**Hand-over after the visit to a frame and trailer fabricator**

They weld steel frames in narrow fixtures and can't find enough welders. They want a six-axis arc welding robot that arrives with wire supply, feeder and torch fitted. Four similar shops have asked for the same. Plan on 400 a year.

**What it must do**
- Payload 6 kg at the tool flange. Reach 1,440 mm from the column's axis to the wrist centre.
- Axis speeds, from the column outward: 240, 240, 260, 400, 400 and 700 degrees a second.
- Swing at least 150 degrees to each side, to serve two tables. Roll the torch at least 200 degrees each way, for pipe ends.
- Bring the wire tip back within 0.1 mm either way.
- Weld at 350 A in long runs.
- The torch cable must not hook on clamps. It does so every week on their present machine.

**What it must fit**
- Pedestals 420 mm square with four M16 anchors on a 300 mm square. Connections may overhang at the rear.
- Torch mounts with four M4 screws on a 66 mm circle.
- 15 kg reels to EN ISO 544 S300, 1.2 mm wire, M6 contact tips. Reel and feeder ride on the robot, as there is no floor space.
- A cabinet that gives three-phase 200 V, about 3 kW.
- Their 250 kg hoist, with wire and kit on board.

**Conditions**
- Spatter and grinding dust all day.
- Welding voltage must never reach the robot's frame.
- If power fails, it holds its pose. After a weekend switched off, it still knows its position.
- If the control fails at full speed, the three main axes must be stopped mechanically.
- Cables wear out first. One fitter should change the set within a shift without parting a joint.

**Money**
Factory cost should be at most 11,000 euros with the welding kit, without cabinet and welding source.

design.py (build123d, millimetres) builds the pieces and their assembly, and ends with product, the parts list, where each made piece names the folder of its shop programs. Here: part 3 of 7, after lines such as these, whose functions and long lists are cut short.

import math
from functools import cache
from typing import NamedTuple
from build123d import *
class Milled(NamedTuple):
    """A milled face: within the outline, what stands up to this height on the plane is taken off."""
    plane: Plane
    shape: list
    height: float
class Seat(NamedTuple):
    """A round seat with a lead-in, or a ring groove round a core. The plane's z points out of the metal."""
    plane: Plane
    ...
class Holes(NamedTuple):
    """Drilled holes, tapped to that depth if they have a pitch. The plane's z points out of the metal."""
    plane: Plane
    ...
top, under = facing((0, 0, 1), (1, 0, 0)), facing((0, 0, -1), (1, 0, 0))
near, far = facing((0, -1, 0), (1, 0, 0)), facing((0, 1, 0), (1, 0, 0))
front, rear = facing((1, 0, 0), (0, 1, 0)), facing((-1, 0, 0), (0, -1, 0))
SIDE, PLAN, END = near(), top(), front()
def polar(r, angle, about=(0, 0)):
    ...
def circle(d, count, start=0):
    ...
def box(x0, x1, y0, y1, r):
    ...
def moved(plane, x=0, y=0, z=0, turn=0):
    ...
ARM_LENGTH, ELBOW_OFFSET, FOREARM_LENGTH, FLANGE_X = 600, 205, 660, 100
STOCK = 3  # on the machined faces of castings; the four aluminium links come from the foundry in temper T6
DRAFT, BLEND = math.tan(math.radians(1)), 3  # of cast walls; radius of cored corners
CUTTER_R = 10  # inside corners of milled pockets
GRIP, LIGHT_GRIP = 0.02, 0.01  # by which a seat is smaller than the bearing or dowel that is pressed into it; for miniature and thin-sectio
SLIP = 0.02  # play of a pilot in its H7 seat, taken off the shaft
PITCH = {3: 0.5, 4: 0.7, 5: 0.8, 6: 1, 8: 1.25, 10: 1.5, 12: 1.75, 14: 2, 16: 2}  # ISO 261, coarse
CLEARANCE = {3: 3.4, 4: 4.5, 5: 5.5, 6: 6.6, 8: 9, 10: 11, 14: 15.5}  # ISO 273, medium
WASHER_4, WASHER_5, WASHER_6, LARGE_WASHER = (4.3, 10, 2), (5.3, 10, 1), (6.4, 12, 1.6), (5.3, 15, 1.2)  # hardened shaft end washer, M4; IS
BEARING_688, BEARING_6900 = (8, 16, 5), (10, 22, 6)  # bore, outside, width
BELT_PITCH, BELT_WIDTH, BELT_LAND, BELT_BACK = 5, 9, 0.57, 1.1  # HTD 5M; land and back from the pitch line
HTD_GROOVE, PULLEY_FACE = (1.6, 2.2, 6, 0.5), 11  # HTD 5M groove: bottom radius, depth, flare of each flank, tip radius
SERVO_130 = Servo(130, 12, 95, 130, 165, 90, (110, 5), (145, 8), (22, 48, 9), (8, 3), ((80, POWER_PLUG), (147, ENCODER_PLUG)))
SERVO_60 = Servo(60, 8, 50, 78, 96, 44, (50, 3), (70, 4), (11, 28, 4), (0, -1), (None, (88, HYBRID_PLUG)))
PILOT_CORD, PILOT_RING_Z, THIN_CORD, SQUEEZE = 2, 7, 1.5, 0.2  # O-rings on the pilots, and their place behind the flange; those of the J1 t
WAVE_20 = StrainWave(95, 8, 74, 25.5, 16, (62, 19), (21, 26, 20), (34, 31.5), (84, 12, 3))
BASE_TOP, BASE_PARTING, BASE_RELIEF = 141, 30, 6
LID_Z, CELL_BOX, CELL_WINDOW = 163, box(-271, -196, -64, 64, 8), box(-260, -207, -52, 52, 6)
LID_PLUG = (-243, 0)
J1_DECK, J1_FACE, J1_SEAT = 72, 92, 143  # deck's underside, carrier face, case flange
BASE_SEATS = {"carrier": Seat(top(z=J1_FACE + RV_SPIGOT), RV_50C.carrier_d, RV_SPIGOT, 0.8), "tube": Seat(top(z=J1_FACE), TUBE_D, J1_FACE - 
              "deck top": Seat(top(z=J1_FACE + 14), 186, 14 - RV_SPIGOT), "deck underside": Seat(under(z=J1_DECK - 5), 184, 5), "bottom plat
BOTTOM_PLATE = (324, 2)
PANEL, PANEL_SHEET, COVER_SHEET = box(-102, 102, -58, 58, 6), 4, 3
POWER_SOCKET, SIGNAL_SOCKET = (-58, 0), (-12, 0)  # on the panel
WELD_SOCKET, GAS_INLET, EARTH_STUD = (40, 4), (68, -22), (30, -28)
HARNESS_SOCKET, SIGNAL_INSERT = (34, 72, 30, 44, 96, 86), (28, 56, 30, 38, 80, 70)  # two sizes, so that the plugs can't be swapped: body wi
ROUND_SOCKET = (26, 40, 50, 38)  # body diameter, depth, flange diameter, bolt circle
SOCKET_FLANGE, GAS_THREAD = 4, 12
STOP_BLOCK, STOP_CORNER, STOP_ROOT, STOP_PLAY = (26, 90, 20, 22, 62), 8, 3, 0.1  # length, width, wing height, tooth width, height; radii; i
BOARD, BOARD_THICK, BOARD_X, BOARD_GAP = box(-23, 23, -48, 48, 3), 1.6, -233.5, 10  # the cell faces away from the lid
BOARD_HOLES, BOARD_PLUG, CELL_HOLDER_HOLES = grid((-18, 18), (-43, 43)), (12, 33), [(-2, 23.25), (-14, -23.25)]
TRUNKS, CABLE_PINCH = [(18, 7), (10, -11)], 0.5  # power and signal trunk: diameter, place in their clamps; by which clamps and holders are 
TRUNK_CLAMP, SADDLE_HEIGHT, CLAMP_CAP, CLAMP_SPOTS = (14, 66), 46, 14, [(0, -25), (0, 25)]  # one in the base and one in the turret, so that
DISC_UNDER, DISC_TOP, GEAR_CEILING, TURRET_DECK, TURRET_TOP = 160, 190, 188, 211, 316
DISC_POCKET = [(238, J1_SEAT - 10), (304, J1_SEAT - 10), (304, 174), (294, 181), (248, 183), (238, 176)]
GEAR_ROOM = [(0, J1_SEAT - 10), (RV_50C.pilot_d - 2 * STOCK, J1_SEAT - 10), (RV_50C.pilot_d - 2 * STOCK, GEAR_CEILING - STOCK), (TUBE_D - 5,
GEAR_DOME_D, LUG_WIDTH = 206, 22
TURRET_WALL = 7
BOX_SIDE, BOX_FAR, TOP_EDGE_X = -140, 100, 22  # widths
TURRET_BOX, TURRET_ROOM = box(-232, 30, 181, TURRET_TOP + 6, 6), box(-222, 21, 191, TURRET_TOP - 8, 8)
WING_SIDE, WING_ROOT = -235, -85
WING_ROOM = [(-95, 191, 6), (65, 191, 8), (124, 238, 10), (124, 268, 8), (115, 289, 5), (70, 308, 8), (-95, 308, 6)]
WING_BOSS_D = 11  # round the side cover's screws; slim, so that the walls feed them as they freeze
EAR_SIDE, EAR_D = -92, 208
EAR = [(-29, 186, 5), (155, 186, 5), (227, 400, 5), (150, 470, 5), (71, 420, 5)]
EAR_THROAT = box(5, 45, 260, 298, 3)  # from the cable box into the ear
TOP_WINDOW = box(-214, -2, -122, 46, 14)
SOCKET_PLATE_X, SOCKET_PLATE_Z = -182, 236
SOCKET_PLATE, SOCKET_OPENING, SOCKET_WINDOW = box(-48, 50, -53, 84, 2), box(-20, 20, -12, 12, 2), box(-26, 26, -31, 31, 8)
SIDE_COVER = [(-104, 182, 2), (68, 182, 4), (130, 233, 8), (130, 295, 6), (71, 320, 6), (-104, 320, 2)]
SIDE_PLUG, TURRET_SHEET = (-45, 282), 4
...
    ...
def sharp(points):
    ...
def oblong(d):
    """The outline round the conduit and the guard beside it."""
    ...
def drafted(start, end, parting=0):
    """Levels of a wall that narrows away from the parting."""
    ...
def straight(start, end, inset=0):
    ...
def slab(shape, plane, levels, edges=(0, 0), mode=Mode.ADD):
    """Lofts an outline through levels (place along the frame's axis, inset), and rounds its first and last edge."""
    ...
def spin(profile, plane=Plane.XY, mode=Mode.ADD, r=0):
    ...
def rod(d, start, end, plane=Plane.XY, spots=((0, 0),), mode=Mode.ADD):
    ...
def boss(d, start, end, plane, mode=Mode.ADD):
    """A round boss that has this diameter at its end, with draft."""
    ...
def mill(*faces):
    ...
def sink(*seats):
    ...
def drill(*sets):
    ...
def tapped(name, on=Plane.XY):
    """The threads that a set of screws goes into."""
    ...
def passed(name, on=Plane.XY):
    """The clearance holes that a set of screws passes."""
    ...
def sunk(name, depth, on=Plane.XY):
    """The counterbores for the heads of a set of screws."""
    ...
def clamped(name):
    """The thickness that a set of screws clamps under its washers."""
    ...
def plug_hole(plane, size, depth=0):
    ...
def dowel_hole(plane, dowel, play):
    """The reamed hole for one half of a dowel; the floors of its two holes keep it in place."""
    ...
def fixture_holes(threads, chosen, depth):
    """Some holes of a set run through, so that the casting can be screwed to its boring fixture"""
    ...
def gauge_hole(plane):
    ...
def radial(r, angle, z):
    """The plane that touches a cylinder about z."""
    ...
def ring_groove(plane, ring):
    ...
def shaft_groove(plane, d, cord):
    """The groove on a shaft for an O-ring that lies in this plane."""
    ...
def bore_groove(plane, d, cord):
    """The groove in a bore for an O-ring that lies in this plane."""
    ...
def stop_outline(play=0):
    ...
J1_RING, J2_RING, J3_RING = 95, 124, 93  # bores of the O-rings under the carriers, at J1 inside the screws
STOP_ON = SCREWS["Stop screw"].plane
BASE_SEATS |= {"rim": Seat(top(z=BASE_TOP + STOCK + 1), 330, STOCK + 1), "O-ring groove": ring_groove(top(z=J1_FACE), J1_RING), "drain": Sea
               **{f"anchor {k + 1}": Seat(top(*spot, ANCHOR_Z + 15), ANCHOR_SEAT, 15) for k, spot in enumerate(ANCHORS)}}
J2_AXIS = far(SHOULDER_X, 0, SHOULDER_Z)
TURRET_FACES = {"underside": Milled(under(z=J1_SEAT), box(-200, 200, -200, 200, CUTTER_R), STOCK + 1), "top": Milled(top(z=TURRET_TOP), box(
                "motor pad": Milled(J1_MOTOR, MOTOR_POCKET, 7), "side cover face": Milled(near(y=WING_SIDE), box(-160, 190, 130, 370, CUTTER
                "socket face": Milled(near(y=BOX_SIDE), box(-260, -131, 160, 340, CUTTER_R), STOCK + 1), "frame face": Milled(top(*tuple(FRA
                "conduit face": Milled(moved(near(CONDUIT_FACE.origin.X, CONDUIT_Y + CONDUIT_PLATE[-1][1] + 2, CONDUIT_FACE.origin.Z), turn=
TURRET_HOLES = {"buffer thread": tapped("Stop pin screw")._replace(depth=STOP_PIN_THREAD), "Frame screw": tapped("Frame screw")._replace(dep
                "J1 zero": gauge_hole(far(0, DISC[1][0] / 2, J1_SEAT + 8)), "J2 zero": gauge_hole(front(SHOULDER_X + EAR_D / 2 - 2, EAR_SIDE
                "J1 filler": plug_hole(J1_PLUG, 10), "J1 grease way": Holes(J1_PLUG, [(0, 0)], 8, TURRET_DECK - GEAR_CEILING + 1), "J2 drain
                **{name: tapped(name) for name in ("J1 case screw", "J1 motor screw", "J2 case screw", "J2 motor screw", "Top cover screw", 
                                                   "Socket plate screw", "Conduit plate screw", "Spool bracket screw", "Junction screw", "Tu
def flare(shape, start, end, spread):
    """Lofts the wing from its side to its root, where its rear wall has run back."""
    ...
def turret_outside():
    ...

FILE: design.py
@cache
def turret_room():
    with BuildPart() as under_disc:
        spin(DISC_POCKET, r=BLEND)
        rod(PINION_ROOM_D + 2 * TURRET_WALL, -100, 0, J1_MOTOR, mode=Mode.SUBTRACT)
    with BuildPart() as part:
        slab(EAR, SIDE, straight(EAR_SIDE + TURRET_WALL + 1, -TURRET_WALL - 1, TURRET_WALL + 2))
        slab(EAR_THROAT, SIDE, straight(EAR_SIDE + TURRET_WALL + 1, -TURRET_WALL - 1))
        rod(J2_RECESS_D + 2 * TURRET_WALL, EAR_SIDE, 0, J2_AXIS, mode=Mode.SUBTRACT)
        slab(TURRET_ROOM, SIDE, straight(BOX_SIDE + 9, BOX_FAR - 8), (4, 4))
        flare(WING_ROOM, WING_SIDE - 2 * STOCK, EAR_SIDE, 0)
        rod(GEAR_DOME_D, J1_SEAT, TURRET_DECK, mode=Mode.SUBTRACT)
        rod(WING_BOSS_D, -20, 10, near(y=WING_SIDE), SCREWS["Side cover screw"].spots, Mode.SUBTRACT)
        slab(TOP_WINDOW, PLAN, straight(TURRET_TOP - 20, TURRET_TOP + 12))
        extrude(outline(SOCKET_WINDOW, near(SOCKET_PLATE_X, BOX_SIDE - 8, SOCKET_PLATE_Z)), 25, dir=(0, 1, 0))
        extrude(outline(oblong(CONDUIT_D + 7), CONDUIT_FACE.offset(-20)), 32, dir=CONDUIT_FACE.z_dir)
        extrude(outline(FRAME_WINDOW, FRAME_FACE.offset(-15)), 25, dir=FRAME_FACE.z_dir)
        spin([(0, TURRET_DECK), (BELL_ROOM[0], TURRET_DECK), (BELL_ROOM[0], TURRET_DECK + BELL_ROOM[1]), (0, TURRET_DECK + BELL_ROOM[1])])
        spin(GEAR_ROOM, r=BLEND)
        rod(PINION_ROOM_D, J1_GEAR_Z - 2 - J1_MOTOR_Z, 12, J1_MOTOR)
        add(under_disc.part)
        spin(J2_WELL, J2_AXIS, r=BLEND)
    return part.part


def make_turret():
    with BuildPart() as part:
        add(turret_outside())
        add(turret_room(), mode=Mode.SUBTRACT)
        mill(*TURRET_FACES.values())
        sink(*TURRET_SEATS.values())
        drill(*TURRET_HOLES.values())
    return part.part


# ---------------------------------------------------------------- Lower arm

J2_FILL, J3_FILL = near(J2_FILLER[0], SHOULDER_FLOOR + 9), near(ARM_LENGTH + J3_FILLER[0], ELBOW_FLOOR + 5)
ARM_FACES = {f"J{k + 2} boss": Milled(far(x, y), box(-d / 2 - 30, d / 2 + 15, -d / 2 - 20, d / 2 + 20, CUTTER_R), STOCK + 1) for k, (x, y, d) in enumerate(ARM_BOSSES)}
ARM_FACES |= {f"stop face {k + 1}": Milled(lug.offset(ARM_BACK + 5), box(0, 21, -30, 30, CUTTER_R), STOP_LUG_TOP - ARM_BACK) for k, lug in enumerate(STOP_LUGS)}
J3_PIN_FACE = moved(far(y=ARM_BOSSES[1][1]), *J3_STOP)
ARM_SEATS |= {"J2 O-ring groove": ring_groove(far(y=J2_FACE), J2_RING), "J3 O-ring groove": ring_groove(far(ARM_LENGTH, J3_FACE), J3_RING)}
ARM_HOLES = {"J2 counterbores": sunk("J2 carrier screw", 10), "J2 bolt holes": passed("J2 carrier screw"), "J3 counterbores": sunk("J3 carrier screw", 12), "J3 bolt holes": passed("J3 carrier screw"),
             "J2 filler": plug_hole(J2_FILL, 8), "J2 grease way": Holes(J2_FILL, [(0, 0)], 7, 24), "J3 filler": plug_hole(J3_FILL, 8), "J3 grease way": Holes(J3_FILL, [(0, 0)], 7, 30),
             "J2 dowel": dowel_hole(far(y=J2_FACE), J2_DOWEL, -GRIP), "J3 dowel": dowel_hole(far(ARM_LENGTH, J3_FACE), J3_DOWEL, -GRIP), "J3 stop": Holes(J3_PIN_FACE, [(0, 0)], J3_PIN_THREAD[0], J3_PIN_THREAD[1] + 3, PITCH[J3_PIN_THREAD[0]]),
             **{f"J2 stop {k + 1}": Holes(seat, [(0, 0)], CRUSH_BUFFER[2], CRUSH_BUFFER[3] + 3, PITCH[CRUSH_BUFFER[2]]) for k, seat in enumerate(J2_STOPS)},
             "J2 zero": gauge_hole(under(0, ARM_PARTING - 6, -SHOULDER_R)), "J3 zero": gauge_hole(top(ARM_LENGTH, ARM_PARTING - 6, ELBOW_R)),
             "holder holes": passed("Holder screw"), "tie threads": Holes(near(y=TIE_PAD_Y), [(x, z) for x, _ in TIE_PADS for _, z in TIE_HOLES], 5, 10, PITCH[5])}
ARM_HOLES["fixture holes"] = fixture_holes(ARM_HOLES["tie threads"], range(4), ARM_BACK - TIE_PAD_Y + 2)


@cache
def arm_outside():
    with BuildPart() as part:
        slab(ARM, SIDE, [(ARM_FRONT, ARM_BEVEL), *drafted(ARM_CREASE, ARM_BACK, ARM_PARTING)], (10, 4))
        extrude(outline(ARM_PLAN), SHOULDER_R + 10, both=True, mode=Mode.INTERSECT)
        for x, y, d in ARM_BOSSES:
            boss(d, ARM_BACK - 3, y + STOCK, far(x))
        for _, z in TIE_HOLES:
            boss(16, ARM_BOSSES[0][1] + STOCK + 1, ARM_BACK + 1, far(TIE_PADS[0][0], 0, z), Mode.SUBTRACT)
        for lug in STOP_LUGS:
            slab(STOP_LUG_PLAN, lug, [(ARM_BACK - 3, -1), (STOP_LUG_TOP, 0)], (0, 2))
        slab(J3_LOBE, SIDE, [(ARM_BACK - 3, -0.6), (ARM_BOSSES[1][1] + STOCK, 0)])
        for pocket, floor in ((SHOULDER_POCKET, SHOULDER_FLOOR), (ELBOW_POCKET, ELBOW_FLOOR)):
            slab(pocket, SIDE, [(ARM_FRONT - 2, -1), (floor, 2)], (0, 4), Mode.SUBTRACT)
        for x, floor, (outer, inner, depth) in ((0, SHOULDER_FLOOR, SHOULDER_DISH), (ARM_LENGTH, ELBOW_FLOOR, ELBOW_DISH)):
            spin([(0, floor), (outer, floor), (inner, floor + depth), (0, floor + depth)], far(x), Mode.SUBTRACT)
        for x, floor in TIE_PADS:
            slab(TIE_PAD, near(x), [(TIE_PAD_Y, 1.5), (floor + 2, 0)], (1.5, 0))
    return part.part


@cache
def arm_room():
    with BuildPart() as part:
        slab(ARM, SIDE, [(ARM_FRONT + ARM_WALL, ARM_BEVEL + 3), (ARM_CREASE + 2, ARM_WALL), (ARM_BACK - ARM_WALL, ARM_WALL)], (4, 4))
        extrude(outline(box(*TUNNEL, ARM_FRONT - 20, ARM_BACK - ARM_WALL + 1, 6)), SHOULDER_R, both=True, mode=Mode.INTERSECT)
        extrude(outline(sharp([(0, STOP_WALL[1]), STOP_WALL, (STOP_WALL[0] + 40, ARM_BACK), (0, ARM_BACK)])), SHOULDER_R, both=True, mode=Mode.SUBTRACT)
    return part.part


def make_lower_arm():
    with BuildPart() as part:
        add(arm_outside())
        add(arm_room(), mode=Mode.SUBTRACT)
        mill(*ARM_FACES.values())
        sink(*ARM_SEATS.values())
        drill(*ARM_HOLES.values())
    return part.part


# ---------------------------------------------------------------- Elbow

J3_AXIS, J3_PLUG, CROWN_TOP = far(z=-ELBOW_OFFSET), moved(J3_MOTOR, *J3_DRAIN), top(CROWN_X, 0, CROWN_Z)
POST_FACE = J4_MOTOR.offset(-MOTOR_SHEET)
HEAD_ROOM = [(0, HEAD_REAR - 10), (126, HEAD_REAR - 10), (126, HEAD_REAR + 16), (2 * (HEAD_R - HEAD_WALL), HEAD_REAR + 24), (2 * (HEAD_R - HEAD_WALL), 222), (106, 236), (106, 255), (130, 255), (130, HEAD_FRONT + 10), (0, HEAD_FRONT + 10)]
ELBOW_FACES = {"side cover face": Milled(near(y=SIDE_BOX_Y), box(50, 300, -180, 120, CUTTER_R), STOCK + 1), "rear face": Milled(rear(HEAD_REAR), box(-110, 180, -100, 110, CUTTER_R), 2 * STOCK),
               "front face": Milled(front(HEAD_FRONT), box(-130, 130, -130, 130, CUTTER_R), 2 * STOCK), "shelf": Milled(top(z=SHELF_Z), box(-120, SHELF_END, -75, 50, CUTTER_R), STOCK + 1),
               "stay pad": Milled(rear(STAY_X), box(-50, 70, -275, -215, CUTTER_R), 2 * STOCK), "block shelf": Milled(ELBOW_BLOCK_ON, box(-33, 7, -46, 46, CUTTER_R), STOCK + 1), "crown": Milled(CROWN_TOP, box(-40, 40, -40, 40, CUTTER_R), 2 * STOCK)}
ELBOW_HOLES = {"lifting thread": Holes(CROWN_TOP, [(0, 0)], *LIFTING_THREAD, PITCH[LIFTING_THREAD[0]]), "eye": Holes(near(y=NECK_WEB - 1), [EYE], EYE_D, 14), "J3 drain": plug_hole(J3_PLUG, 8), "J3 drain way": Holes(J3_PLUG, [(0, 0)], 7, 26),
               "post faces": Holes(POST_FACE.offset(STOCK + 1), SCREWS["J4 plate screw"].spots, POST_D + 1, STOCK + 1, flat=True), "J3 zero": gauge_hole(rear(NECK[0][0], NECK_WEB, -ELBOW_OFFSET)), "J4 zero": gauge_hole(far(HEAD_FRONT - 10, HEAD_R)),
               **{name: tapped(name) for name in ("Elbow block screw", "J3 case screw", "J3 motor screw", "J4 case screw", "J4 plate screw", "Elbow cover screw", "Rear cover screw", "Shelf screw", "Stay screw")}}
ELBOW_HOLES |= {"J3 fixture holes": fixture_holes(ELBOW_HOLES["J3 case screw"], (6, 10, 15), 40), "J4 fixture holes": fixture_holes(ELBOW_HOLES["J4 case screw"], (0, 4, 8), 28)}
REAR_COVER_FACES = {"joint face": Milled(front(HEAD_REAR), box(-190, 120, -120, 120, CUTTER_R), STOCK + 1)}
REAR_COVER_HOLES = {"counterbores": sunk("Rear cover screw", 3), "screw holes": passed("Rear cover screw"), "torch hole": Holes(rear(REAR_COVER_X), [(0, 0)], 36, REAR_COVER_WALL + 1, flat=True),
                    "collar threads": tapped("Collar screw"), "feeder cable hole": Holes(rear(REAR_COVER_X), [(-FEEDER_CABLE_Y, 0)], COVER_GROMMET.outside[2][0], REAR_COVER_WALL + 1, flat=True)}


@cache
def elbow_outside():
    with BuildPart() as part:
        slab(NECK, SIDE, drafted(NECK_NEAR, NECK_FAR), (3, 3))
        slab(NECK_POCKET, SIDE, [(NECK_NEAR - 1, -2), (NECK_WEB, 0)], mode=Mode.SUBTRACT)
        slab(NECK_EDGE, SIDE, [(NECK_EDGE_Y, 2.5), (NECK_WEB + 4, 1.2)], (1.5, 0))
        slab(NECK_LUG, SIDE, drafted(NECK_EDGE_Y + 3, NECK_WEB + 3, NECK_WEB + 3), (2, 0))
        slab(STOP_LUG, SIDE, drafted(NECK_EDGE_Y, NECK_WEB + 3, NECK_WEB + 3), (1.5, 0))
        slab(REAR_LUG, SIDE, drafted(NECK_NEAR + 4, 0), (1.5, 0))
        slab(STAY_PAD, SIDE, drafted(-40, 24))
        rod(2 * HEAD_R, HEAD_REAR - STOCK, HEAD_FRONT + STOCK, END)
        slab(EGG, END, straight(HEAD_REAR - STOCK, HEAD_REAR + 16, 0.5))
        slab(SIDE_BOX, SIDE, [(SIDE_BOX_Y - STOCK, 0), (0, SIDE_BOX_Y * DRAFT)])
        spin([(0, -16), (CROWN_D + 6, -16), (CROWN_D, 2), (0, 2 * STOCK - 1)], CROWN_TOP)
    return part.part

@cache
def elbow_room():
    with BuildPart() as far_pocket:
        slab(NECK_RIM, SIDE, straight(NECK_WEB + 10, NECK_FAR + 5), (4, 0))
        spin([(0, NECK_WEB), (152, NECK_WEB), (152, -26), (132, -14), (116, -12), (116, 0), (0, 0)], J3_AXIS, Mode.SUBTRACT)
        rod(16, -32, 0, top(z=SHELF_Z), SCREWS["Shelf screw"].spots, Mode.SUBTRACT)
    with BuildPart() as part:
        slab(SIDE_BOX, SIDE, straight(NECK_NEAR, -25, HEAD_WALL))
        split(bisect_by=top(z=-HEAD_R), keep=Keep.TOP)
        slab(SIDE_BOX, SIDE, straight(SIDE_BOX_Y + 8, NECK_NEAR + 2, HEAD_WALL))
        slab(SIDE_BOX, SIDE, straight(SIDE_BOX_Y - 10, SIDE_BOX_Y + 9, ELBOW_RIM - 5))
        rod(15, -16, 12, near(y=SIDE_BOX_Y), SCREWS["Elbow cover screw"].spots, Mode.SUBTRACT)
        rod(POST_D, -62, STOCK, POST_FACE, SCREWS["J4 plate screw"].spots, Mode.SUBTRACT)
        rod(2 * HEAD_R - 2, 222, HEAD_FRONT, END, mode=Mode.SUBTRACT)
        slab(EGG, END, straight(HEAD_REAR - 10, HEAD_REAR + 26, HEAD_WALL + 1))
        spin(HEAD_ROOM, END, r=BLEND)
        rod(14, -22, 12, rear(HEAD_REAR), REAR_SPOTS, Mode.SUBTRACT)
        boss(LIFTING_BOSS[0], 0, -LIFTING_BOSS[1], CROWN_TOP, Mode.SUBTRACT)
        extrude(outline(BLOCK_SHELF, ELBOW_BLOCK_ON.offset(STOCK)), BLOCK_SHELF_THICK + STOCK, dir=(0, 1, 0), mode=Mode.SUBTRACT)
        extrude(outline(oblong(ENTRY_GROMMET[2][0]), ENTRY_ON.offset(-16)), 26, dir=ENTRY_ON.z_dir)
        rod(24, -34, 0, LEAD_HOLE)
        spin(J3_WELL, J3_AXIS, r=BLEND)
        add(far_pocket.part)
    return part.part


def make_elbow_housing():
    with BuildPart() as part:
        add(elbow_outside())
        add(elbow_room(), mode=Mode.SUBTRACT)
        mill(*ELBOW_FACES.values())
        sink(*ELBOW_SEATS.values())
        drill(*ELBOW_HOLES.values())
    return part.part


@cache
def rear_cover_outside():
    with BuildPart() as part:
        slab(EGG, END, [(REAR_COVER_X, 4), (HEAD_REAR - 8, 0.5), (HEAD_REAR + STOCK, 0)], (3, 0))
        boss(REAR_RIB[1], HEAD_REAR + STOCK, REAR_COVER_X + 3, front(0, REAR_RIB[0]))
    return part.part


@cache
def rear_cover_room():
    with BuildPart() as part:
        slab(EGG, END, [(REAR_COVER_X + REAR_COVER_WALL, REAR_COVER_WALL + 4), (HEAD_REAR + STOCK, REAR_COVER_WALL)], (3, 0))
        for spot in REAR_SPOTS:
            boss(11, -(HEAD_REAR - REAR_COVER_X - 4), STOCK, moved(front(HEAD_REAR), -spot[0], spot[1]), Mode.SUBTRACT)
    return part.part


def make_elbow_rear_cover():
    with BuildPart() as part:
        add(rear_cover_outside())
        add(rear_cover_room(), mode=Mode.SUBTRACT)
        mill(*REAR_COVER_FACES.values())
        drill(*REAR_COVER_HOLES.values())
    return part.part


# ---------------------------------------------------------------- Forearm

J5_PLATE, J6_PLATE = SCREWS["J5 plate screw"].plane, SCREWS["J6 plate screw"].plane
FOREARM_FACES = {"joint face": Milled(near(y=FOREARM_JOINT), box(230, 770, -110, 150, CUTTER_R), STOCK + 1), "hub face": Milled(rear(HUB_REAR), box(-90, 90, -90, 90, CUTTER_R), STOCK + 1),
                 "J5 motor seat": Milled(J5_PLATE, box(-45, 45, -31, 31, 5), 4 + STOCK)}
FOREARM_SEATS |= {"cable bore": Seat(rear(J4_OUTPUT.origin.X), J4_TUBE.inside[0][0], HUB_FLOOR - J4_OUTPUT.origin.X)}
FOREARM_HOLES = {"hub counterbores": sunk("J4 output screw", 6), "hub holes": passed("J4 output screw"), "cover screw wells": sunk("Forearm cover screw", 110), "cover screw holes": passed("Forearm cover screw"),
                 "J4 zero": gauge_hole(far(HUB_REAR + 10, CUP_D / 2)), "J5 zero": gauge_hole(top(FOREARM_LENGTH, J5_FACE - 14, FOREARM[4][2] - 1)),
                 "J5 case screw": tapped("J5 case screw")._replace(depth=J5_SEAT.origin.Y - J5_BOSS_Y + 1.5), **{name: tapped(name) for name in ("J5 plate screw", "J6 plate screw")}}
FOREARM_COVER_FACES = {"joint face": Milled(far(y=FOREARM_JOINT), box(230, 770, -150, 110, CUTTER_R), STOCK + 1)}
FOREARM_COVER_HOLES = {"post threads": tapped("Forearm cover screw")}


@cache
def forearm_outside():
    with BuildPart() as cup:
        rod(CUP_D, HUB_REAR - STOCK, 420, END)
        rod(CUP_D - 2 * FOREARM_WALL, HUB_FLOOR, 420, END, mode=Mode.SUBTRACT)
        extrude(outline(CUP_SIDE, SIDE), CUP_D, both=True, mode=Mode.INTERSECT)
        extrude(outline(CUP_PLAN), CUP_D, both=True, mode=Mode.INTERSECT)
    with BuildPart() as part:
        slab(FOREARM, SIDE, drafted(FOREARM_JOINT - STOCK, FOREARM_PLAN[-1][1] + 4, FOREARM_JOINT - STOCK))
        extrude(outline(FOREARM_PLAN), 120, both=True, mode=Mode.INTERSECT)
        back = [edge for face in part.faces() if face.normal_at().Y > 0.3 for edge in face.edges()]
        fillet([edge for edge in back if back.count(edge) == 1], 4)
        add(cup.part)
    return part.part


@cache
def forearm_room():
    with BuildPart() as part:
        slab(FOREARM, SIDE, [(FOREARM_JOINT - 10, FOREARM_WALL), (FOREARM_PLAN[-1][1], FOREARM_WALL + 2)])
        extrude(outline(FOREARM_ROOM_PLAN), 120, both=True, mode=Mode.INTERSECT)
        rod(J5_BOSS_D, J5_BOSS_Y, J5_FACE, far(FOREARM_LENGTH), mode=Mode.SUBTRACT)
        for plate in (J5_PLATE, J6_PLATE):
            for side in (-1, 1):
                extrude(outline(box(side * BRIDGE[0], side * BRIDGE[1], -70, 70, 0), plate.offset(STOCK)), BRIDGE_DEPTH + STOCK, dir=(0, 1, 0), mode=Mode.SUBTRACT)
        rod(COVER_POST_D[0], FOREARM_JOINT - STOCK, J5_MOTOR_Y, far(), COVER_POSTS, Mode.SUBTRACT)
        rod(COVER_POST_D[1], J5_MOTOR_Y, FOREARM_PLAN[-1][1], far(), COVER_POSTS, Mode.SUBTRACT)
        rod(WAVE_20.body_d - 2 * STOCK, J5_BOSS_Y - 2, J5_FACE, far(FOREARM_LENGTH))
        rod(WAVE_20.flange_d - STOCK, J5_SEAT.origin.Y + STOCK, J5_FACE, far(FOREARM_LENGTH))
        rod(LEAD_WINDOW.d, -LEAD_WINDOW.depth, -8, LEAD_WINDOW.plane)
        rod(J4_TUBE.inside[0][0] - 2 * STOCK - 4, HUB_REAR - 10, HUB_FLOOR + 1, END)
    return part.part


def make_forearm():
    with BuildPart() as part:
        add(forearm_outside())
        add(forearm_room(), mode=Mode.SUBTRACT)
        mill(*FOREARM_FACES.values())
        sink(*FOREARM_SEATS.values())
        drill(*FOREARM_HOLES.values())
    return part.part


@cache
def forearm_cover_outside():
    with BuildPart() as part:
        slab(FOREARM, SIDE, drafted(FOREARM_COVER_Y, FOREARM_JOINT + STOCK, FOREARM_JOINT + STOCK), (5, 0))
    return part.part


@cache
def forearm_cover_room():
    with BuildPart() as part:
        slab(FOREARM, SIDE, [(FOREARM_COVER_Y + FOREARM_COVER_WALL, FOREARM_COVER_WALL + 0.7), (FOREARM_JOINT + STOCK, FOREARM_COVER_WALL)], (2, 0))
        for spot in COVER_POSTS:
            boss(COVER_POST_D[0] - 1, FOREARM_COVER_Y + 2, FOREARM_JOINT + STOCK, moved(far(), *spot), Mode.SUBTRACT)
    return part.part


def forearm_band(outer, inner):
    """The sketch of a band along the joint of forearm and cover, between two insets."""
    return outline(FOREARM, near(y=FOREARM_JOINT), outer) - outline(FOREARM, near(y=FOREARM_JOINT), inner)


def make_forearm_cover():
    with BuildPart() as part:
        add(forearm_cover_outside())
        add(forearm_cover_room(), mode=Mode.SUBTRACT)
        mill(*FOREARM_COVER_FACES.values())
        extrude(forearm_band(*RIM_RELIEF), GASKET_GAP, dir=(0, -1, 0), mode=Mode.SUBTRACT)
        drill(*FOREARM_COVER_HOLES.values())
    return part.part


def make_forearm_gasket():
    with BuildPart() as part:
        extrude(outline(FOREARM, inset=0.3), GASKET_SHEET)
        extrude(outline(FOREARM, inset=FOREARM_COVER_WALL), GASKET_SHEET, mode=Mode.SUBTRACT)
    return part.part


# ---------------------------------------------------------------- Wrist body

WRIST_FACES = {"J5 face": Milled(near(y=J5_FACE - WRIST_PILOT), box(-100, 100, -100, 100, CUTTER_R), STOCK + 1), "cover face": Milled(far(y=WRIST_INNER), box(-80, WRIST_INNER_END, -80, 80, CUTTER_R), STOCK + 1),
               "front face": Milled(front(RING_FRONT), box(-120, 120, -120, 120, CUTTER_R), STOCK + 1)}
SLEEVE_SCREW = far(SLEEVE_SCREW_X, PINION_Y + (SLEEVE_D - SLIP) / 2 + 8, ECCENTRIC)
WRIST_HOLES = {"filler": plug_hole(WRIST_FILLER, 8), "filler way": Holes(WRIST_FILLER, [(0, 0)], 7, 18), "drain": plug_hole(WRIST_DRAIN, 8), "drain way": Holes(WRIST_DRAIN, [(0, 0)], 7, 19),
               "grease way": Holes(front(GEAR_FLOOR_X), [WRIST_WAY], 5, 32), "J5 dowel": dowel_hole(near(y=J5_FACE), J5_DOWEL, -GRIP), "sleeve screw": Holes(far(SLEEVE_SCREW_X, WRIST_INNER, ECCENTRIC), [(0, 0)], 5, 11, PITCH[5]),
               "J5 zero": gauge_hole(top(0, WRIST_FLOOR, WRIST_SIDE[0][2])), "J6 zero": gauge_hole(Plane(END.location * radial(RING[0][2], J6_GAUGE_ANGLE, WRIST_DRAIN.origin.X).location)),
               "J5 holes": passed("J5 output screw"), **{name: tapped(name) for name in ("Wrist cover screw", "J6 bearing screw")}}


@cache
def wrist_outside():
    with BuildPart() as part:
        slab(WRIST_SIDE, SIDE, straight(J5_FACE - 10, WRIST_INNER + 10))
        extrude(outline(WRIST_PLAN), 60, both=True, mode=Mode.INTERSECT)
        slab(RING, END, [(RING_REAR, 4), *drafted(WRIST_PARTING, RING_FRONT + STOCK, WRIST_PARTING)])
    return part.part


@cache
def wrist_room():
    with BuildPart() as part:
        rod(WRIST_SEATS["bevel room"].d - 2 * STOCK, WRIST_FLOOR + STOCK, WRIST_INNER + 10, far())
        spin([(0, RING_REAR - 4), (48, RING_REAR - 4), (48, GEAR_FLOOR_X + STOCK), (89, GEAR_FLOOR_X + STOCK), (89, J6_SEAT_X + STOCK), (114, J6_SEAT_X + STOCK), (114, RING_FRONT + 10), (0, RING_FRONT + 10)], END, r=BLEND)
    return part.part


def make_wrist_body():
    with BuildPart() as part:
        add(wrist_outside())
        add(wrist_room(), mode=Mode.SUBTRACT)
        mill(*WRIST_FACES.values())
        sink(*WRIST_SEATS.values())
        drill(*WRIST_HOLES.values())
    return part.part


# ---------------------------------------------------------------- Turned pieces and gears

def profile(piece):
    """The closed section (diameter, z) of a turned piece, with its square outer corners chamfered."""
    inside = piece.inside or [(0, piece.outside[0][1]), (0, piece.outside[-1][1])]
    corners = [Vector(d / 2, z) for d, z in [*piece.outside, *inside[::-1]]]
    points = []
    for before, corner, after in zip([corners[-1], *corners], corners, [*corners[1:], corners[0]]):
        back, on = before - corner, after - corner
        if corner.X and on.normalized().cross(back.normalized()).Z > 0.99 and min(back.length, on.length) > 2.2 * piece.edge:
            points += [corner + back.normalized() * piece.edge, corner + on.normalized() * piece.edge]
        else:
            points.append(corner)
    return [(round(2 * point.X, 3), round(point.Y, 3)) for point in points]


def turn(piece):
    spin(profile(piece))


def flank(module, teeth, backlash, radius):
    """Half the angle of an involute tooth of 20 degrees at this radius."""
    def involute(r):
        angle = math.acos(min(1, module * teeth / 2 * math.cos(math.radians(20)) / r))
        return math.tan(angle) - angle
    return math.degrees((math.pi * module / 2 - backlash) / (module * teeth) + involute(module * teeth / 2) - involute(radius))


def cut_teeth(module, teeth, backlash, start, end):
    """Cuts the gaps of a spur gear, with a tooth on x."""
    root, tip, half = module * (teeth / 2 - 1.25), module * (teeth / 2 + 1.2), 180 / teeth
    radii = [root + (tip - root) * k / 5 for k in range(6)]
    with BuildSketch(Plane.XY.offset(start)) as gaps:
        with BuildLine():
            left, right = ([polar(r, half + side * (half - flank(module, teeth, backlash, r))) for r in radii] for side in (1, -1))
            Spline(*left)
            Spline(*right)
            Line(left[0], right[0])
            Line(left[-1], right[-1])
        make_face()
    gap = Solid.extrude(gaps.sketch.face(), (0, 0, end - start))
    add([Rot(0, 0, 360 * k / teeth) * gap for k in range(teeth)], mode=Mode.SUBTRACT)


def groove_path(teeth, offset=0):
    """Half an HTD groove on x, or a path so far inside it: the bottom, the flank's two ends, and the middle and end of the tip's arc."""
    (bottom, depth, flare, tip), rim = HTD_GROOVE, teeth * BELT_PITCH / (2 * math.pi) - BELT_LAND
    centre = (rim - depth + bottom, 0)
    beside, along = Vector(polar(bottom + tip, 90 + flare, centre)), Vector(polar(1, flare))
    corner = tuple(beside + along * (math.sqrt(beside.dot(along) ** 2 + (rim - tip) ** 2 - beside.length ** 2) - beside.dot(along)))[:2]
    out = math.degrees(math.atan2(corner[1], corner[0]))
    return [polar(bottom - offset, 180, centre), polar(bottom - offset, 90 + flare, centre), *(polar(tip + offset, angle, corner) for angle in (flare - 90, (flare - 90 + out) / 2, out))]


def cut_grooves(teeth, start, end):
    """Cuts the grooves of an HTD pulley, with one on x."""
    bottom, *upper = groove_path(teeth)
    lower, (x, y) = [(a, -b) for a, b in upper], upper[-1]
    edges = [Edge.make_three_point_arc(upper[0], bottom, lower[0]), *Wire.make_polygon([(x, y), (x + 1, y), (x + 1, -y), (x, -y)], close=False).edges()]
    for side in (upper, lower):
        edges += [Edge.make_line(*side[:2]), Edge.make_three_point_arc(*side[1:])]
    groove = Solid.extrude(Pos(0, 0, start) * Face(Wire(edges)), (0, 0, end - start))
    add([Rot(0, 0, 360 * k / teeth) * groove for k in range(teeth)], mode=Mode.SUBTRACT)


def cut_flats(across, start, end):
    """Two flats for a spanner."""
    for side in (-1, 1):
        extrude(outline(box(side * across / 2, side * across, -across, across, 0), top(z=start)), end - start, dir=(0, 0, 1), mode=Mode.SUBTRACT)


def cut_flat(d, start, end, depth=SHAFT_FLAT):
    extrude(outline(box(d / 2 - depth, d, -d, d, 0), Plane.XY.offset(start)), end - start, mode=Mode.SUBTRACT)


def keep_flat(d, start, end, depth=SHAFT_FLAT):
    """Fills the side of a bore that bears on a shaft's flat."""
    half = math.sqrt(d * depth) + 0.2
    extrude(outline(box(d / 2 - depth + SLIP, d / 2 + 0.1, -half, half, 0), Plane.XY.offset(start)), end - start)


def cut_keyway(servo, start, end):
    width, height = servo.key
    extrude(outline(box(0, servo.shaft[0] / 2 + height + 0.3, -width / 2, width / 2, 0), Plane.XY.offset(start)), end - start, mode=Mode.SUBTRACT)


J1_TUBE_ON, CENTRE_GEAR_ON = top(z=J1_DECK), top(z=J1_GEAR_Z)
J1_ROTOR = moved(J1_MOTOR, turn=180 / J1_PINION_TEETH)
J1_TUBE_HOLES, TUBE_GROOVE = [passed("J1 tube screw", J1_TUBE_ON)], shaft_groove(top(z=TUBE_RING_Z), BASE_SEATS["tube"].d, THIN_CORD)
CENTRE_GEAR_HOLES = [sunk("Centre gear screw", 19, CENTRE_GEAR_ON), passed("Centre gear screw", CENTRE_GEAR_ON)]
GREASE_HOLES = Holes(top(z=CENTRE_GEAR.outside[1][1]), circle(136, 4, 45), 9, CENTRE_GEAR.outside[1][1] + 1)
J4_PULLEY_HOLES = [passed("J4 pulley screw", J4_INPUT)]
J5_PULLEY_HOLES = [sunk("J5 pulley screw", 3, J5_INPUT), passed("J5 pulley screw", J5_INPUT)]
CROSS_AXIS = moved(far(), turn=J6_SLANT)
J6_PULLEY_ON = moved(near(y=OUTER_BEARING_Y - BEARING_688[2]), turn=-J6_SLANT)
CROSS_FLATS = [(CROSS_ENDS[1], OUTER_BEARING_Y - BEARING_688[2] - 9), (INNER_BEARING_Y + BEARING_688[2] + 2, CROSS_ENDS[0])]
CROSS_HOLES = [tapped("Bevel screw", CROSS_AXIS), tapped("J6 pulley screw", CROSS_AXIS)]
PINION_FLAT = (PINION_SHAFT.outside[0][1], BEVEL_WHEEL_HUB[-1][1] - 1)
PINION_FACE, WHEEL_FACE, J6_PULLEY_FACE, J6_PULLEY_FLAT = (56.5, 67.5), (57, 67), (11, 23), (10, 18)
J6_WHEEL_HOLES = [sunk("J6 wheel screw", 6, END), passed("J6 wheel screw", END)]
FLANGE_HOLES = [sunk("Flange screw", 6, END), passed("Flange screw", END), tapped("Disc screw", END), Holes(top(z=FLANGE_X), [TOOL_DOWEL], 4 - GRIP, 6),
                gauge_hole(radial(TOOL_FLANGE.outside[-1][0] / 2, J6_GAUGE_ANGLE, FLANGE_X - 4))]
SENSOR_SPOT, DOWEL_REACH = polar(SENSOR_DOWEL[0], SENSOR_DOWEL_ANGLE), (SENSOR_DOWEL[2] - ADAPTER_END + DISC_END) / 2
DISC_HOLES = [sunk("Disc screw", 5, END), passed("Disc screw", END), Holes(top(z=DISC_END), SCREWS["Sensor screw"].spots, DISC_INSERT[1], DISC_END - FLANGE_X + 1.5, DISC_INSERT[3]),
              Holes(top(z=DISC_END), [SENSOR_SPOT], SENSOR_DOWEL[1] + SLIP, DOWEL_REACH + 1), Holes(under(z=FLANGE_X), [(TOOL_DOWEL[0], -TOOL_DOWEL[1])], 4 + SLIP, 6)]
ADAPTER_SCREW = radial(SENSOR_DOWEL[0] + SENSOR_DOWEL[1] / 2 + 5, SENSOR_DOWEL_ANGLE, (DISC_END + ADAPTER_END) / 2)
ADAPTER_HOLES = [Holes(top(z=ADAPTER_END), SCREWS["Sensor screw"].spots, CLEARANCE[4], ADAPTER_END - DISC_END + 0.5), Holes(ADAPTER_SCREW.offset(0.5), [(0, 0)], 5, 7, PITCH[5]),
                 Holes(top(z=ADAPTER_END), [SENSOR_SPOT], SENSOR_DOWEL[1], ADAPTER_END - DISC_END + 1.5)]
NECK_SCREW = front(NECK_D / 2 + 8 - NECK_FLAT, 0, NECK_SCREW_X)
TORCH_BODY_HOLES = {"counterbores": sunk("Neck clamp screw", 11, END), "clamp holes": passed("Neck clamp screw", END), "clamp threads": tapped("Neck clamp screw", END)._replace(depth=16),
                    "neck screw": Holes(front(TORCH_BODY.outside[-1][0] / 2, 0, NECK_SCREW_X), [(0, 0)], 4, 12.5, PITCH[4]), "pin hole": Holes(under(z=SENSOR_NOSE), [(SENSOR_KEY[0], 0)], SENSOR_KEY[1] + SLIP, 5)}
NECK_SEAT, NECK_GROOVE = Milled(far(NECK_SCREW_X, NECK_D / 2 - NECK_FLAT), box(-3, 3, -NECK_D, NECK_D, 0), 1), bore_groove(top(z=NECK_START + 5), NECK_D, THIN_CORD)
SLEEVE_HOLES = [Holes(front(BODY_SLEEVE.outside[2][0] / 2), [(0, NECK_SCREW_X), *((y, SCREWS["Neck clamp screw"].plane.origin.X) for _, y in SCREWS["Neck clamp screw"].spots)], CLEARANCE[4], 11, flat=True)]  # for the keys
TIP_HOLDER_HOLES = [Holes(top(z=TIP_HOLDER.outside[-1][1]), [(0, 0)], TIP_THREAD[0], TIP_THREAD[2], TIP_THREAD[1]), Holes(front(5, 0, GAS_HOLE_Z), [(0, 0)], GAS_HOLE_D, 10)]


def make_j1_tube():
    with BuildPart() as part:
        turn(J1_TUBE)
        sink(TUBE_GROOVE)
        drill(*J1_TUBE_HOLES)
    return part.part


@cache
def make_j1_liner():
    with BuildPart() as part:
        turn(J1_LINER)
        revolve(outline([(LINER_BORE / 2 - 1, -1, 0), (LINER_BORE / 2, -1, 0), (LINER_BORE / 2, BELL_R, BELL_R), (BELL_D, BELL_R, 0), (BELL_D, BELL_R + 1, 0), (LINER_BORE / 2 - 1, BELL_R + 1, 0)], Plane.XZ), Axis.Z, mode=Mode.SUBTRACT)
    return part.part


def make_j3_stop_pin():
    with BuildPart() as part:
        turn(J3_PIN)
        cut_flats(J3_PIN_FLATS, 0, J3_PIN.outside[5][1])
    return part.part


def make_centre_gear():
    with BuildPart() as part:
        turn(CENTRE_GEAR)
        drill(GREASE_HOLES, *CENTRE_GEAR_HOLES)
        cut_teeth(J1_MODULE, J1_WHEEL_TEETH, J1_BACKLASH, 0, CENTRE_GEAR.outside[1][1])
    return part.part


def make_j1_pinion():
    with BuildPart() as part:
        turn(J1_PINION)
        cut_keyway(SERVO_130, 0, J1_PINION.outside[-1][1])
        cut_teeth(J1_MODULE, J1_PINION_TEETH, J1_BACKLASH, 0, J1_PINION.outside[1][1])
    return part.part


def make_j4_tube():
    with BuildPart() as part:
        turn(J4_TUBE)
    return part.part


def make_j4_pulley():
    with BuildPart() as part:
        turn(J4_PULLEY)
        drill(*J4_PULLEY_HOLES)
        cut_grooves(J4_TEETH[1], 0, J4_PULLEY.outside[-1][1])
    return part.part


def make_j5_pulley():
    with BuildPart() as part:
        turn(J5_PULLEY)
        drill(*J5_PULLEY_HOLES)
        cut_grooves(J5_TEETH[1], 0, J5_PULLEY.outside[-1][1])
    return part.part

def make_j6_pulley():
    with BuildPart() as part:
        turn(J6_PULLEY)
        keep_flat(BEARING_688[0], *J6_PULLEY_FLAT)
        cut_grooves(J6_TEETH[1], *J6_PULLEY_FACE)
    return part.part


def make_cross_shaft():
    with BuildPart() as part:
        turn(CROSS_SHAFT)
        for start, end in CROSS_FLATS:
            cut_flat(BEARING_688[0], start, end)
        drill(*CROSS_HOLES)
    return part.part


def make_pinion_shaft():
    with BuildPart() as part:
        turn(PINION_SHAFT)
        cut_flat(BEARING_6900[0], *PINION_FLAT)
        cut_teeth(J6_MODULE, J6_PINION_TEETH, J6_BACKLASH, *PINION_FACE)
    return part.part


def make_mesh_spacer():
    with BuildPart() as part:
        turn(MESH_SPACER)
    return part.part


def make_inner_spacer():
    with BuildPart() as part:
        turn(INNER_SPACER)
    return part.part


def make_pinion_sleeve():
    with BuildPart() as part:
        turn(PINION_SLEEVE)
        sink(*SLEEVE_SEATS.values())
        drill(TOMMY_HOLE)
    return part.part


def make_j6_wheel():
    with BuildPart() as part:
        turn(J6_WHEEL)
        drill(*J6_WHEEL_HOLES)
        cut_teeth(J6_MODULE, J6_WHEEL_TEETH, J6_BACKLASH, *WHEEL_FACE)
    return part.part


def make_j6_tube():
    with BuildPart() as part:
        turn(J6_TUBE)
    return part.part


def make_tool_flange():
    with BuildPart() as part:
        turn(TOOL_FLANGE)
        drill(*FLANGE_HOLES)
    return part.part


def make_torch_disc():
    with BuildPart() as part:
        turn(TORCH_DISC)
        drill(*DISC_HOLES)
    return part.part


def make_torch_adapter():
    with BuildPart() as part:
        turn(TORCH_ADAPTER)
        drill(*ADAPTER_HOLES)
    return part.part


def make_torch_body():
    with BuildPart() as part:
        turn(TORCH_BODY)
        sink(NECK_GROOVE)
        drill(*TORCH_BODY_HOLES.values())
        extrude(outline(box(-BODY_SLIT[0] / 2, BODY_SLIT[0] / 2, -20, 20, 0), top(z=BODY_END)), -BODY_SLIT[1], mode=Mode.SUBTRACT)
    return part.part


def make_torch_sleeve():
    with BuildPart() as part:
        turn(BODY_SLEEVE)
        drill(*SLEEVE_HOLES)
    return part.part


def make_torch_nut():
    (d, start), (_, end) = TORCH_NUT.outside[0], TORCH_NUT.outside[-1]
    with BuildPart() as part:
        rod(d + 1, start, NUT_FLATS[1])
        hexagon(*NUT_FLATS, end)
        spin(profile(TORCH_NUT), mode=Mode.INTERSECT)
    return part.part


def neck_tube(d, bore, start, short=0):
    """A layer of the neck, from this x to so far short of its end."""
    with BuildPart() as part:
        with BuildLine() as path:
            FilletPolyline((start, 0, 0), (NECK_CORNER, 0, 0), NECK_END.offset(-short).origin, radius=NECK_BEND_R)
        with BuildSketch(front(start)):
            Circle(d / 2)
            Circle(bore / 2, mode=Mode.SUBTRACT)
        sweep(path=path.wire())
    return part.part


def make_neck_insulation():
    return neck_tube(JACKET_D - 2 * JACKET_WALL, NECK_D, BODY_END)


def make_neck_jacket():
    return neck_tube(JACKET_D, JACKET_D - 2 * JACKET_WALL, BODY_END + JACKET_SETBACK, JACKET_SETBACK)


def make_torch_neck():
    length, angle, r = NECK_LEAD
    with BuildPart() as part:
        add(neck_tube(NECK_D, NECK_D - 2 * NECK_WALL, NECK_START))
        end = part.faces().sort_by(Axis.X)[0]
        chamfer(end.outer_wire().edges(), length * math.tan(math.radians(angle)), length, reference=end)
        fillet(part.faces().filter_by(GeomType.CONE).edges().filter_by(GeomType.CIRCLE), r)
        rod(NECK_THREAD[0], -NECK_THREAD[2], 0, NECK_END, mode=Mode.SUBTRACT)
        mill(NECK_SEAT)
    return part.part


def make_tip_holder():
    with BuildPart() as part:
        turn(TIP_HOLDER)
        cut_flats(*TIP_FLATS)
        drill(*TIP_HOLDER_HOLES)
    return part.part


def make_gas_nozzle():
    with BuildPart() as part:
        turn(NOZZLE)
        rod(NOZZLE_THREAD[0], 0, NOZZLE_THREAD[2], top(z=NOZZLE.outside[0][1]), mode=Mode.SUBTRACT)
    return part.part


def make_inlet_guide():
    with BuildPart() as part:
        turn(INLET_GUIDE)
    return part.part


# ---------------------------------------------------------------- Milled pieces

ELBOW_COVER_ON, CAP_ON = near(y=SIDE_BOX_Y), front(RING_FRONT)
STOP_HOLES = passed("Stop screw", STOP_ON)
HOLDER_BORES = {name: Holes(front(HOLDER[0] / 2, 0, ARM_FRONT + ARM_WALL - y), [(0, 0)], CONDUIT_D - CABLE_PINCH, HOLDER[0] + 0.5, flat=True) for name, y in (("conduit", HELD_CONDUIT_Y), ("guard", HELD_WELD_Y))}
HOLDER_SIDE = far(0, HOLDER[1], ARM_FRONT + ARM_WALL - HOLDER_BOLT_Y)
HOLDER_HOLE_SETS = {"thread": Holes(PLAN, HOLDER_HOLES[1:], 4, 9.5, PITCH[4]), "counterbore": Holes(HOLDER_SIDE, [(0, 0)], 8, HOLDER[1] - clamped("Holder bolt") / 2, flat=True),
                    "bolt hole": Holes(HOLDER_SIDE, [(0, 0)], CLEARANCE[3], HOLDER[1] + 0.5)}
ELBOW_COVER_HOLES = [sunk("Elbow cover screw", 4, ELBOW_COVER_ON), passed("Elbow cover screw", ELBOW_COVER_ON)]
CAP_INSET, CAP_SEATS = 0.6, [Seat(top(z=CAP_THICK), J6_SEAL[1], J6_SEAL[2], 0.5), Seat(top(z=CAP_THICK), J6_SEAL[1] - 4, CAP_THICK + 0.5)]
CAP_HOLES = [sunk("J6 bearing screw", 3, CAP_ON), Holes(top(z=CAP_THICK), SCREWS["J6 bearing screw"].spots, CLEARANCE[5], CAP_THICK + 0.5)]


def make_stop_block():
    length, width, wing, tooth, height = STOP_BLOCK
    with BuildPart() as part:
        extrude(outline(stop_outline()), height)
        for side in (-1, 1):
            extrude(outline(box(side * tooth / 2, side * width, wing, 2 * height, STOP_ROOT), END), length, both=True, mode=Mode.SUBTRACT)
        drill(STOP_HOLES)
    return part.part


@cache
def make_conduit_holder():
    """One of the two halves that close round the conduit and the guard."""
    with BuildPart() as part:
        Box(*HOLDER, align=(Align.CENTER, Align.MIN, Align.MAX))
        drill(*HOLDER_BORES.values(), *HOLDER_HOLE_SETS.values())
    return part.part


def clamp_bores(z):
    return {f"seat {d}": Holes(front(TRUNK_CLAMP[0] / 2, y, z), [(0, 0)], d - CABLE_PINCH, TRUNK_CLAMP[0] + 0.5, flat=True) for d, y in TRUNKS}


def clamp_holes(height):
    return Holes(top(z=height), CLAMP_SPOTS, CLEARANCE[6], height + 0.5)


@cache
def make_trunk_saddle():
    with BuildPart() as part:
        Box(*TRUNK_CLAMP, SADDLE_HEIGHT, align=(Align.CENTER, Align.CENTER, Align.MIN))
        drill(*clamp_bores(SADDLE_HEIGHT).values(), clamp_holes(SADDLE_HEIGHT))
    return part.part


@cache
def make_trunk_cap():
    with BuildPart() as part:
        Box(*TRUNK_CLAMP, CLAMP_CAP, align=(Align.CENTER, Align.CENTER, Align.MIN))
        drill(*clamp_bores(0).values(), clamp_holes(CLAMP_CAP))
    return part.part


def make_elbow_side_cover():
    with BuildPart() as part:
        extrude(outline(ELBOW_COVER), ELBOW_COVER_THICK)
        fillet(part.edges().group_by(Axis.Z)[-1], ELBOW_COVER_EDGE)
        drill(*ELBOW_COVER_HOLES)
    return part.part


def make_nose_cap():
    with BuildPart() as part:
        extrude(outline(RING, inset=CAP_INSET), CAP_THICK)
        sink(*CAP_SEATS)
        drill(*CAP_HOLES)
    return part.part


# ---------------------------------------------------------------- Flat sheet pieces

def pierce(d, spots, thick):
    rod(d, 0, thick, spots=spots, mode=Mode.SUBTRACT)


def pierce_for(name, thick, on=None):
    """Clearance holes for a set of screws in the sheet that lies on a plane, or else on their own."""
    holes = passed(name, on or SCREWS[name].plane)
    pierce(holes.d, [tuple(holes.plane.from_local_coords(spot))[:2] for spot in holes.spots], thick)


def slots(spots, d, thick):
    with BuildSketch() as sketch:
        with Locations(*spots):
            SlotCenterToCenter(TENSION, d)
    extrude(sketch.sketch, thick, mode=Mode.SUBTRACT)


BOTTOM_ON, LID_ON, TOP_COVER_ON, SIDE_COVER_ON = under(z=BASE_RELIEF), top(z=LID_Z), top(z=TURRET_TOP), near(y=WING_SIDE)
SOCKET_PLATE_ON, WRIST_COVER_ON, INSULATION_ON = near(SOCKET_PLATE_X, BOX_SIDE, SOCKET_PLATE_Z), far(y=WRIST_INNER), top(z=SHELF_TOP)
PANEL_THREADS = [tapped("Socket screw", PANEL_FACE), tapped("Earth screw", PANEL_FACE)._replace(depth=PANEL_SHEET + 2), Holes(top(z=PANEL_SHEET), [GAS_INLET], GAS_THREAD, PANEL_SHEET + 2, 1)]
SIDE_COVER_THREADS, LID_THREADS = [plug_hole(top(*SIDE_PLUG, TURRET_SHEET), 10)], [plug_hole(top(*LID_PLUG, COVER_SHEET), 10)]
J4_PLATE_THREADS = [tapped("J4 motor screw", POST_FACE)]
WRIST_PLATE_THREADS = [tapped("J5 motor screw", J5_PLATE)]
INSULATION_HOLES = [Holes(top(z=INSULATION_THICK), SCREWS["Insulation screw"].spots, LARGE_WASHER[1] + 1, INSULATION_THICK - clamped("Insulation screw"), flat=True),
                    Holes(top(z=INSULATION_THICK), FEET, FOOT_SIZE[2], INSULATION_THICK + 2, PITCH[FOOT_SIZE[2]])]


def make_bottom_plate():
    with BuildPart() as part:
        rod(BOTTOM_PLATE[0], 0, BOTTOM_PLATE[1])
        pierce_for("Bottom screw", BOTTOM_PLATE[1])
    return part.part


def make_connector_panel():
    with BuildPart() as part:
        extrude(outline(PANEL), PANEL_SHEET)
        for (x, y), (width, height, *_) in ((POWER_SOCKET, HARNESS_SOCKET), (SIGNAL_SOCKET, SIGNAL_INSERT)):
            extrude(outline(box(x - width / 2, x + width / 2, y - height / 2, y + height / 2, 3), inset=-0.5), PANEL_SHEET, mode=Mode.SUBTRACT)
        pierce(ROUND_SOCKET[0] + 1, [WELD_SOCKET], PANEL_SHEET)
        pierce_for("Panel screw", PANEL_SHEET)
        drill(*PANEL_THREADS)
    return part.part


def make_battery_lid():
    with BuildPart() as part:
        extrude(outline(CELL_BOX, inset=1), COVER_SHEET)
        pierce_for("Lid screw", COVER_SHEET)
        pierce_for("Spacer screw", COVER_SHEET, LID_ON)
        drill(*LID_THREADS)
    return part.part


def make_top_cover():
    with BuildPart() as part:
        extrude(outline(TOP_COVER), TURRET_SHEET)
        pierce_for("Top cover screw", TURRET_SHEET)
    return part.part


def make_side_cover():
    with BuildPart() as part:
        extrude(outline(SIDE_COVER), TURRET_SHEET)
        pierce_for("Side cover screw", TURRET_SHEET)
        drill(*SIDE_COVER_THREADS)
    return part.part


def make_socket_plate():
    with BuildPart() as part:
        extrude(outline(SOCKET_PLATE), TURRET_SHEET)
        extrude(outline(SOCKET_OPENING), TURRET_SHEET, mode=Mode.SUBTRACT)
        pierce_for("Socket plate screw", TURRET_SHEET)
        pierce_for("Insert screw", TURRET_SHEET)
    return part.part


def make_conduit_plate():
    with BuildPart() as part:
        extrude(outline(CONDUIT_PLATE), TURRET_SHEET)
        extrude(outline(oblong(PLATE_GROMMET[2][0])), TURRET_SHEET, dir=(0, 0, 1), mode=Mode.SUBTRACT)
        pierce_for("Conduit plate screw", TURRET_SHEET)
    return part.part


def make_cable_collar():
    with BuildPart() as part:
        extrude(outline(COLLAR), COVER_SHEET)
        pierce(COLLAR_BORE, [(0, 0)], COVER_SHEET)
        pierce_for("Collar screw", COVER_SHEET)
    return part.part


def make_floor_plate():
    with BuildPart() as part:
        extrude(outline(FLOOR_PLATE), COVER_SHEET)
        pierce(CLEARANCE[FOOT_SIZE[2]], FEET, COVER_SHEET)
    return part.part


def make_spool_gusset():
    (length, height, tip), notch = SPOOL_GUSSET, GUSSET_NOTCH
    with BuildPart() as part:
        extrude(outline([(-length, 0, 0), (-notch, 0, 0), (0, notch, 0), (0, height, 0), (-tip, height, 3), (-length, tip, 3)]), BRACKET_SHEET)
    return part.part


def make_rating_plate():
    with BuildPart() as part:
        extrude(outline(RATING_PLATE), RATING_SHEET)
    return part.part


def make_j4_motor_plate():
    with BuildPart() as part:
        extrude(outline(J4_PLATE), MOTOR_SHEET)
        pierce(SERVO_60.pilot[0] + 0.2, [(0, 0)], MOTOR_SHEET)
        slots(SCREWS["J4 plate screw"].spots, CLEARANCE[5], MOTOR_SHEET)
        drill(*J4_PLATE_THREADS)
    return part.part


@cache
def make_wrist_motor_plate():
    with BuildPart() as part:
        extrude(outline(WRIST_PLATE), MOTOR_SHEET)
        pierce(SERVO_60.pilot[0] + 0.2, [(0, 0)], MOTOR_SHEET)
        slots(PLATE_SLOTS, CLEARANCE[4], MOTOR_SHEET)
        drill(*WRIST_PLATE_THREADS)
    return part.part


def make_wrist_cover():
    with BuildPart() as part:
        rod(WRIST_COVER[0], 0, WRIST_COVER[1])
        pierce_for("Wrist cover screw", WRIST_COVER[1])
    return part.part


def make_insulating_plate():
    with BuildPart() as part:
        extrude(outline(INSULATION), INSULATION_THICK)
        pierce_for("Insulation screw", INSULATION_THICK)
        drill(*INSULATION_HOLES)
    return part.part


def make_battery_board():
    with BuildPart() as part:
        extrude(outline(BOARD), BOARD_THICK)
        pierce(3.2, BOARD_HOLES, BOARD_THICK)
        pierce(2.65, CELL_HOLDER_HOLES, BOARD_THICK)
    return part.part
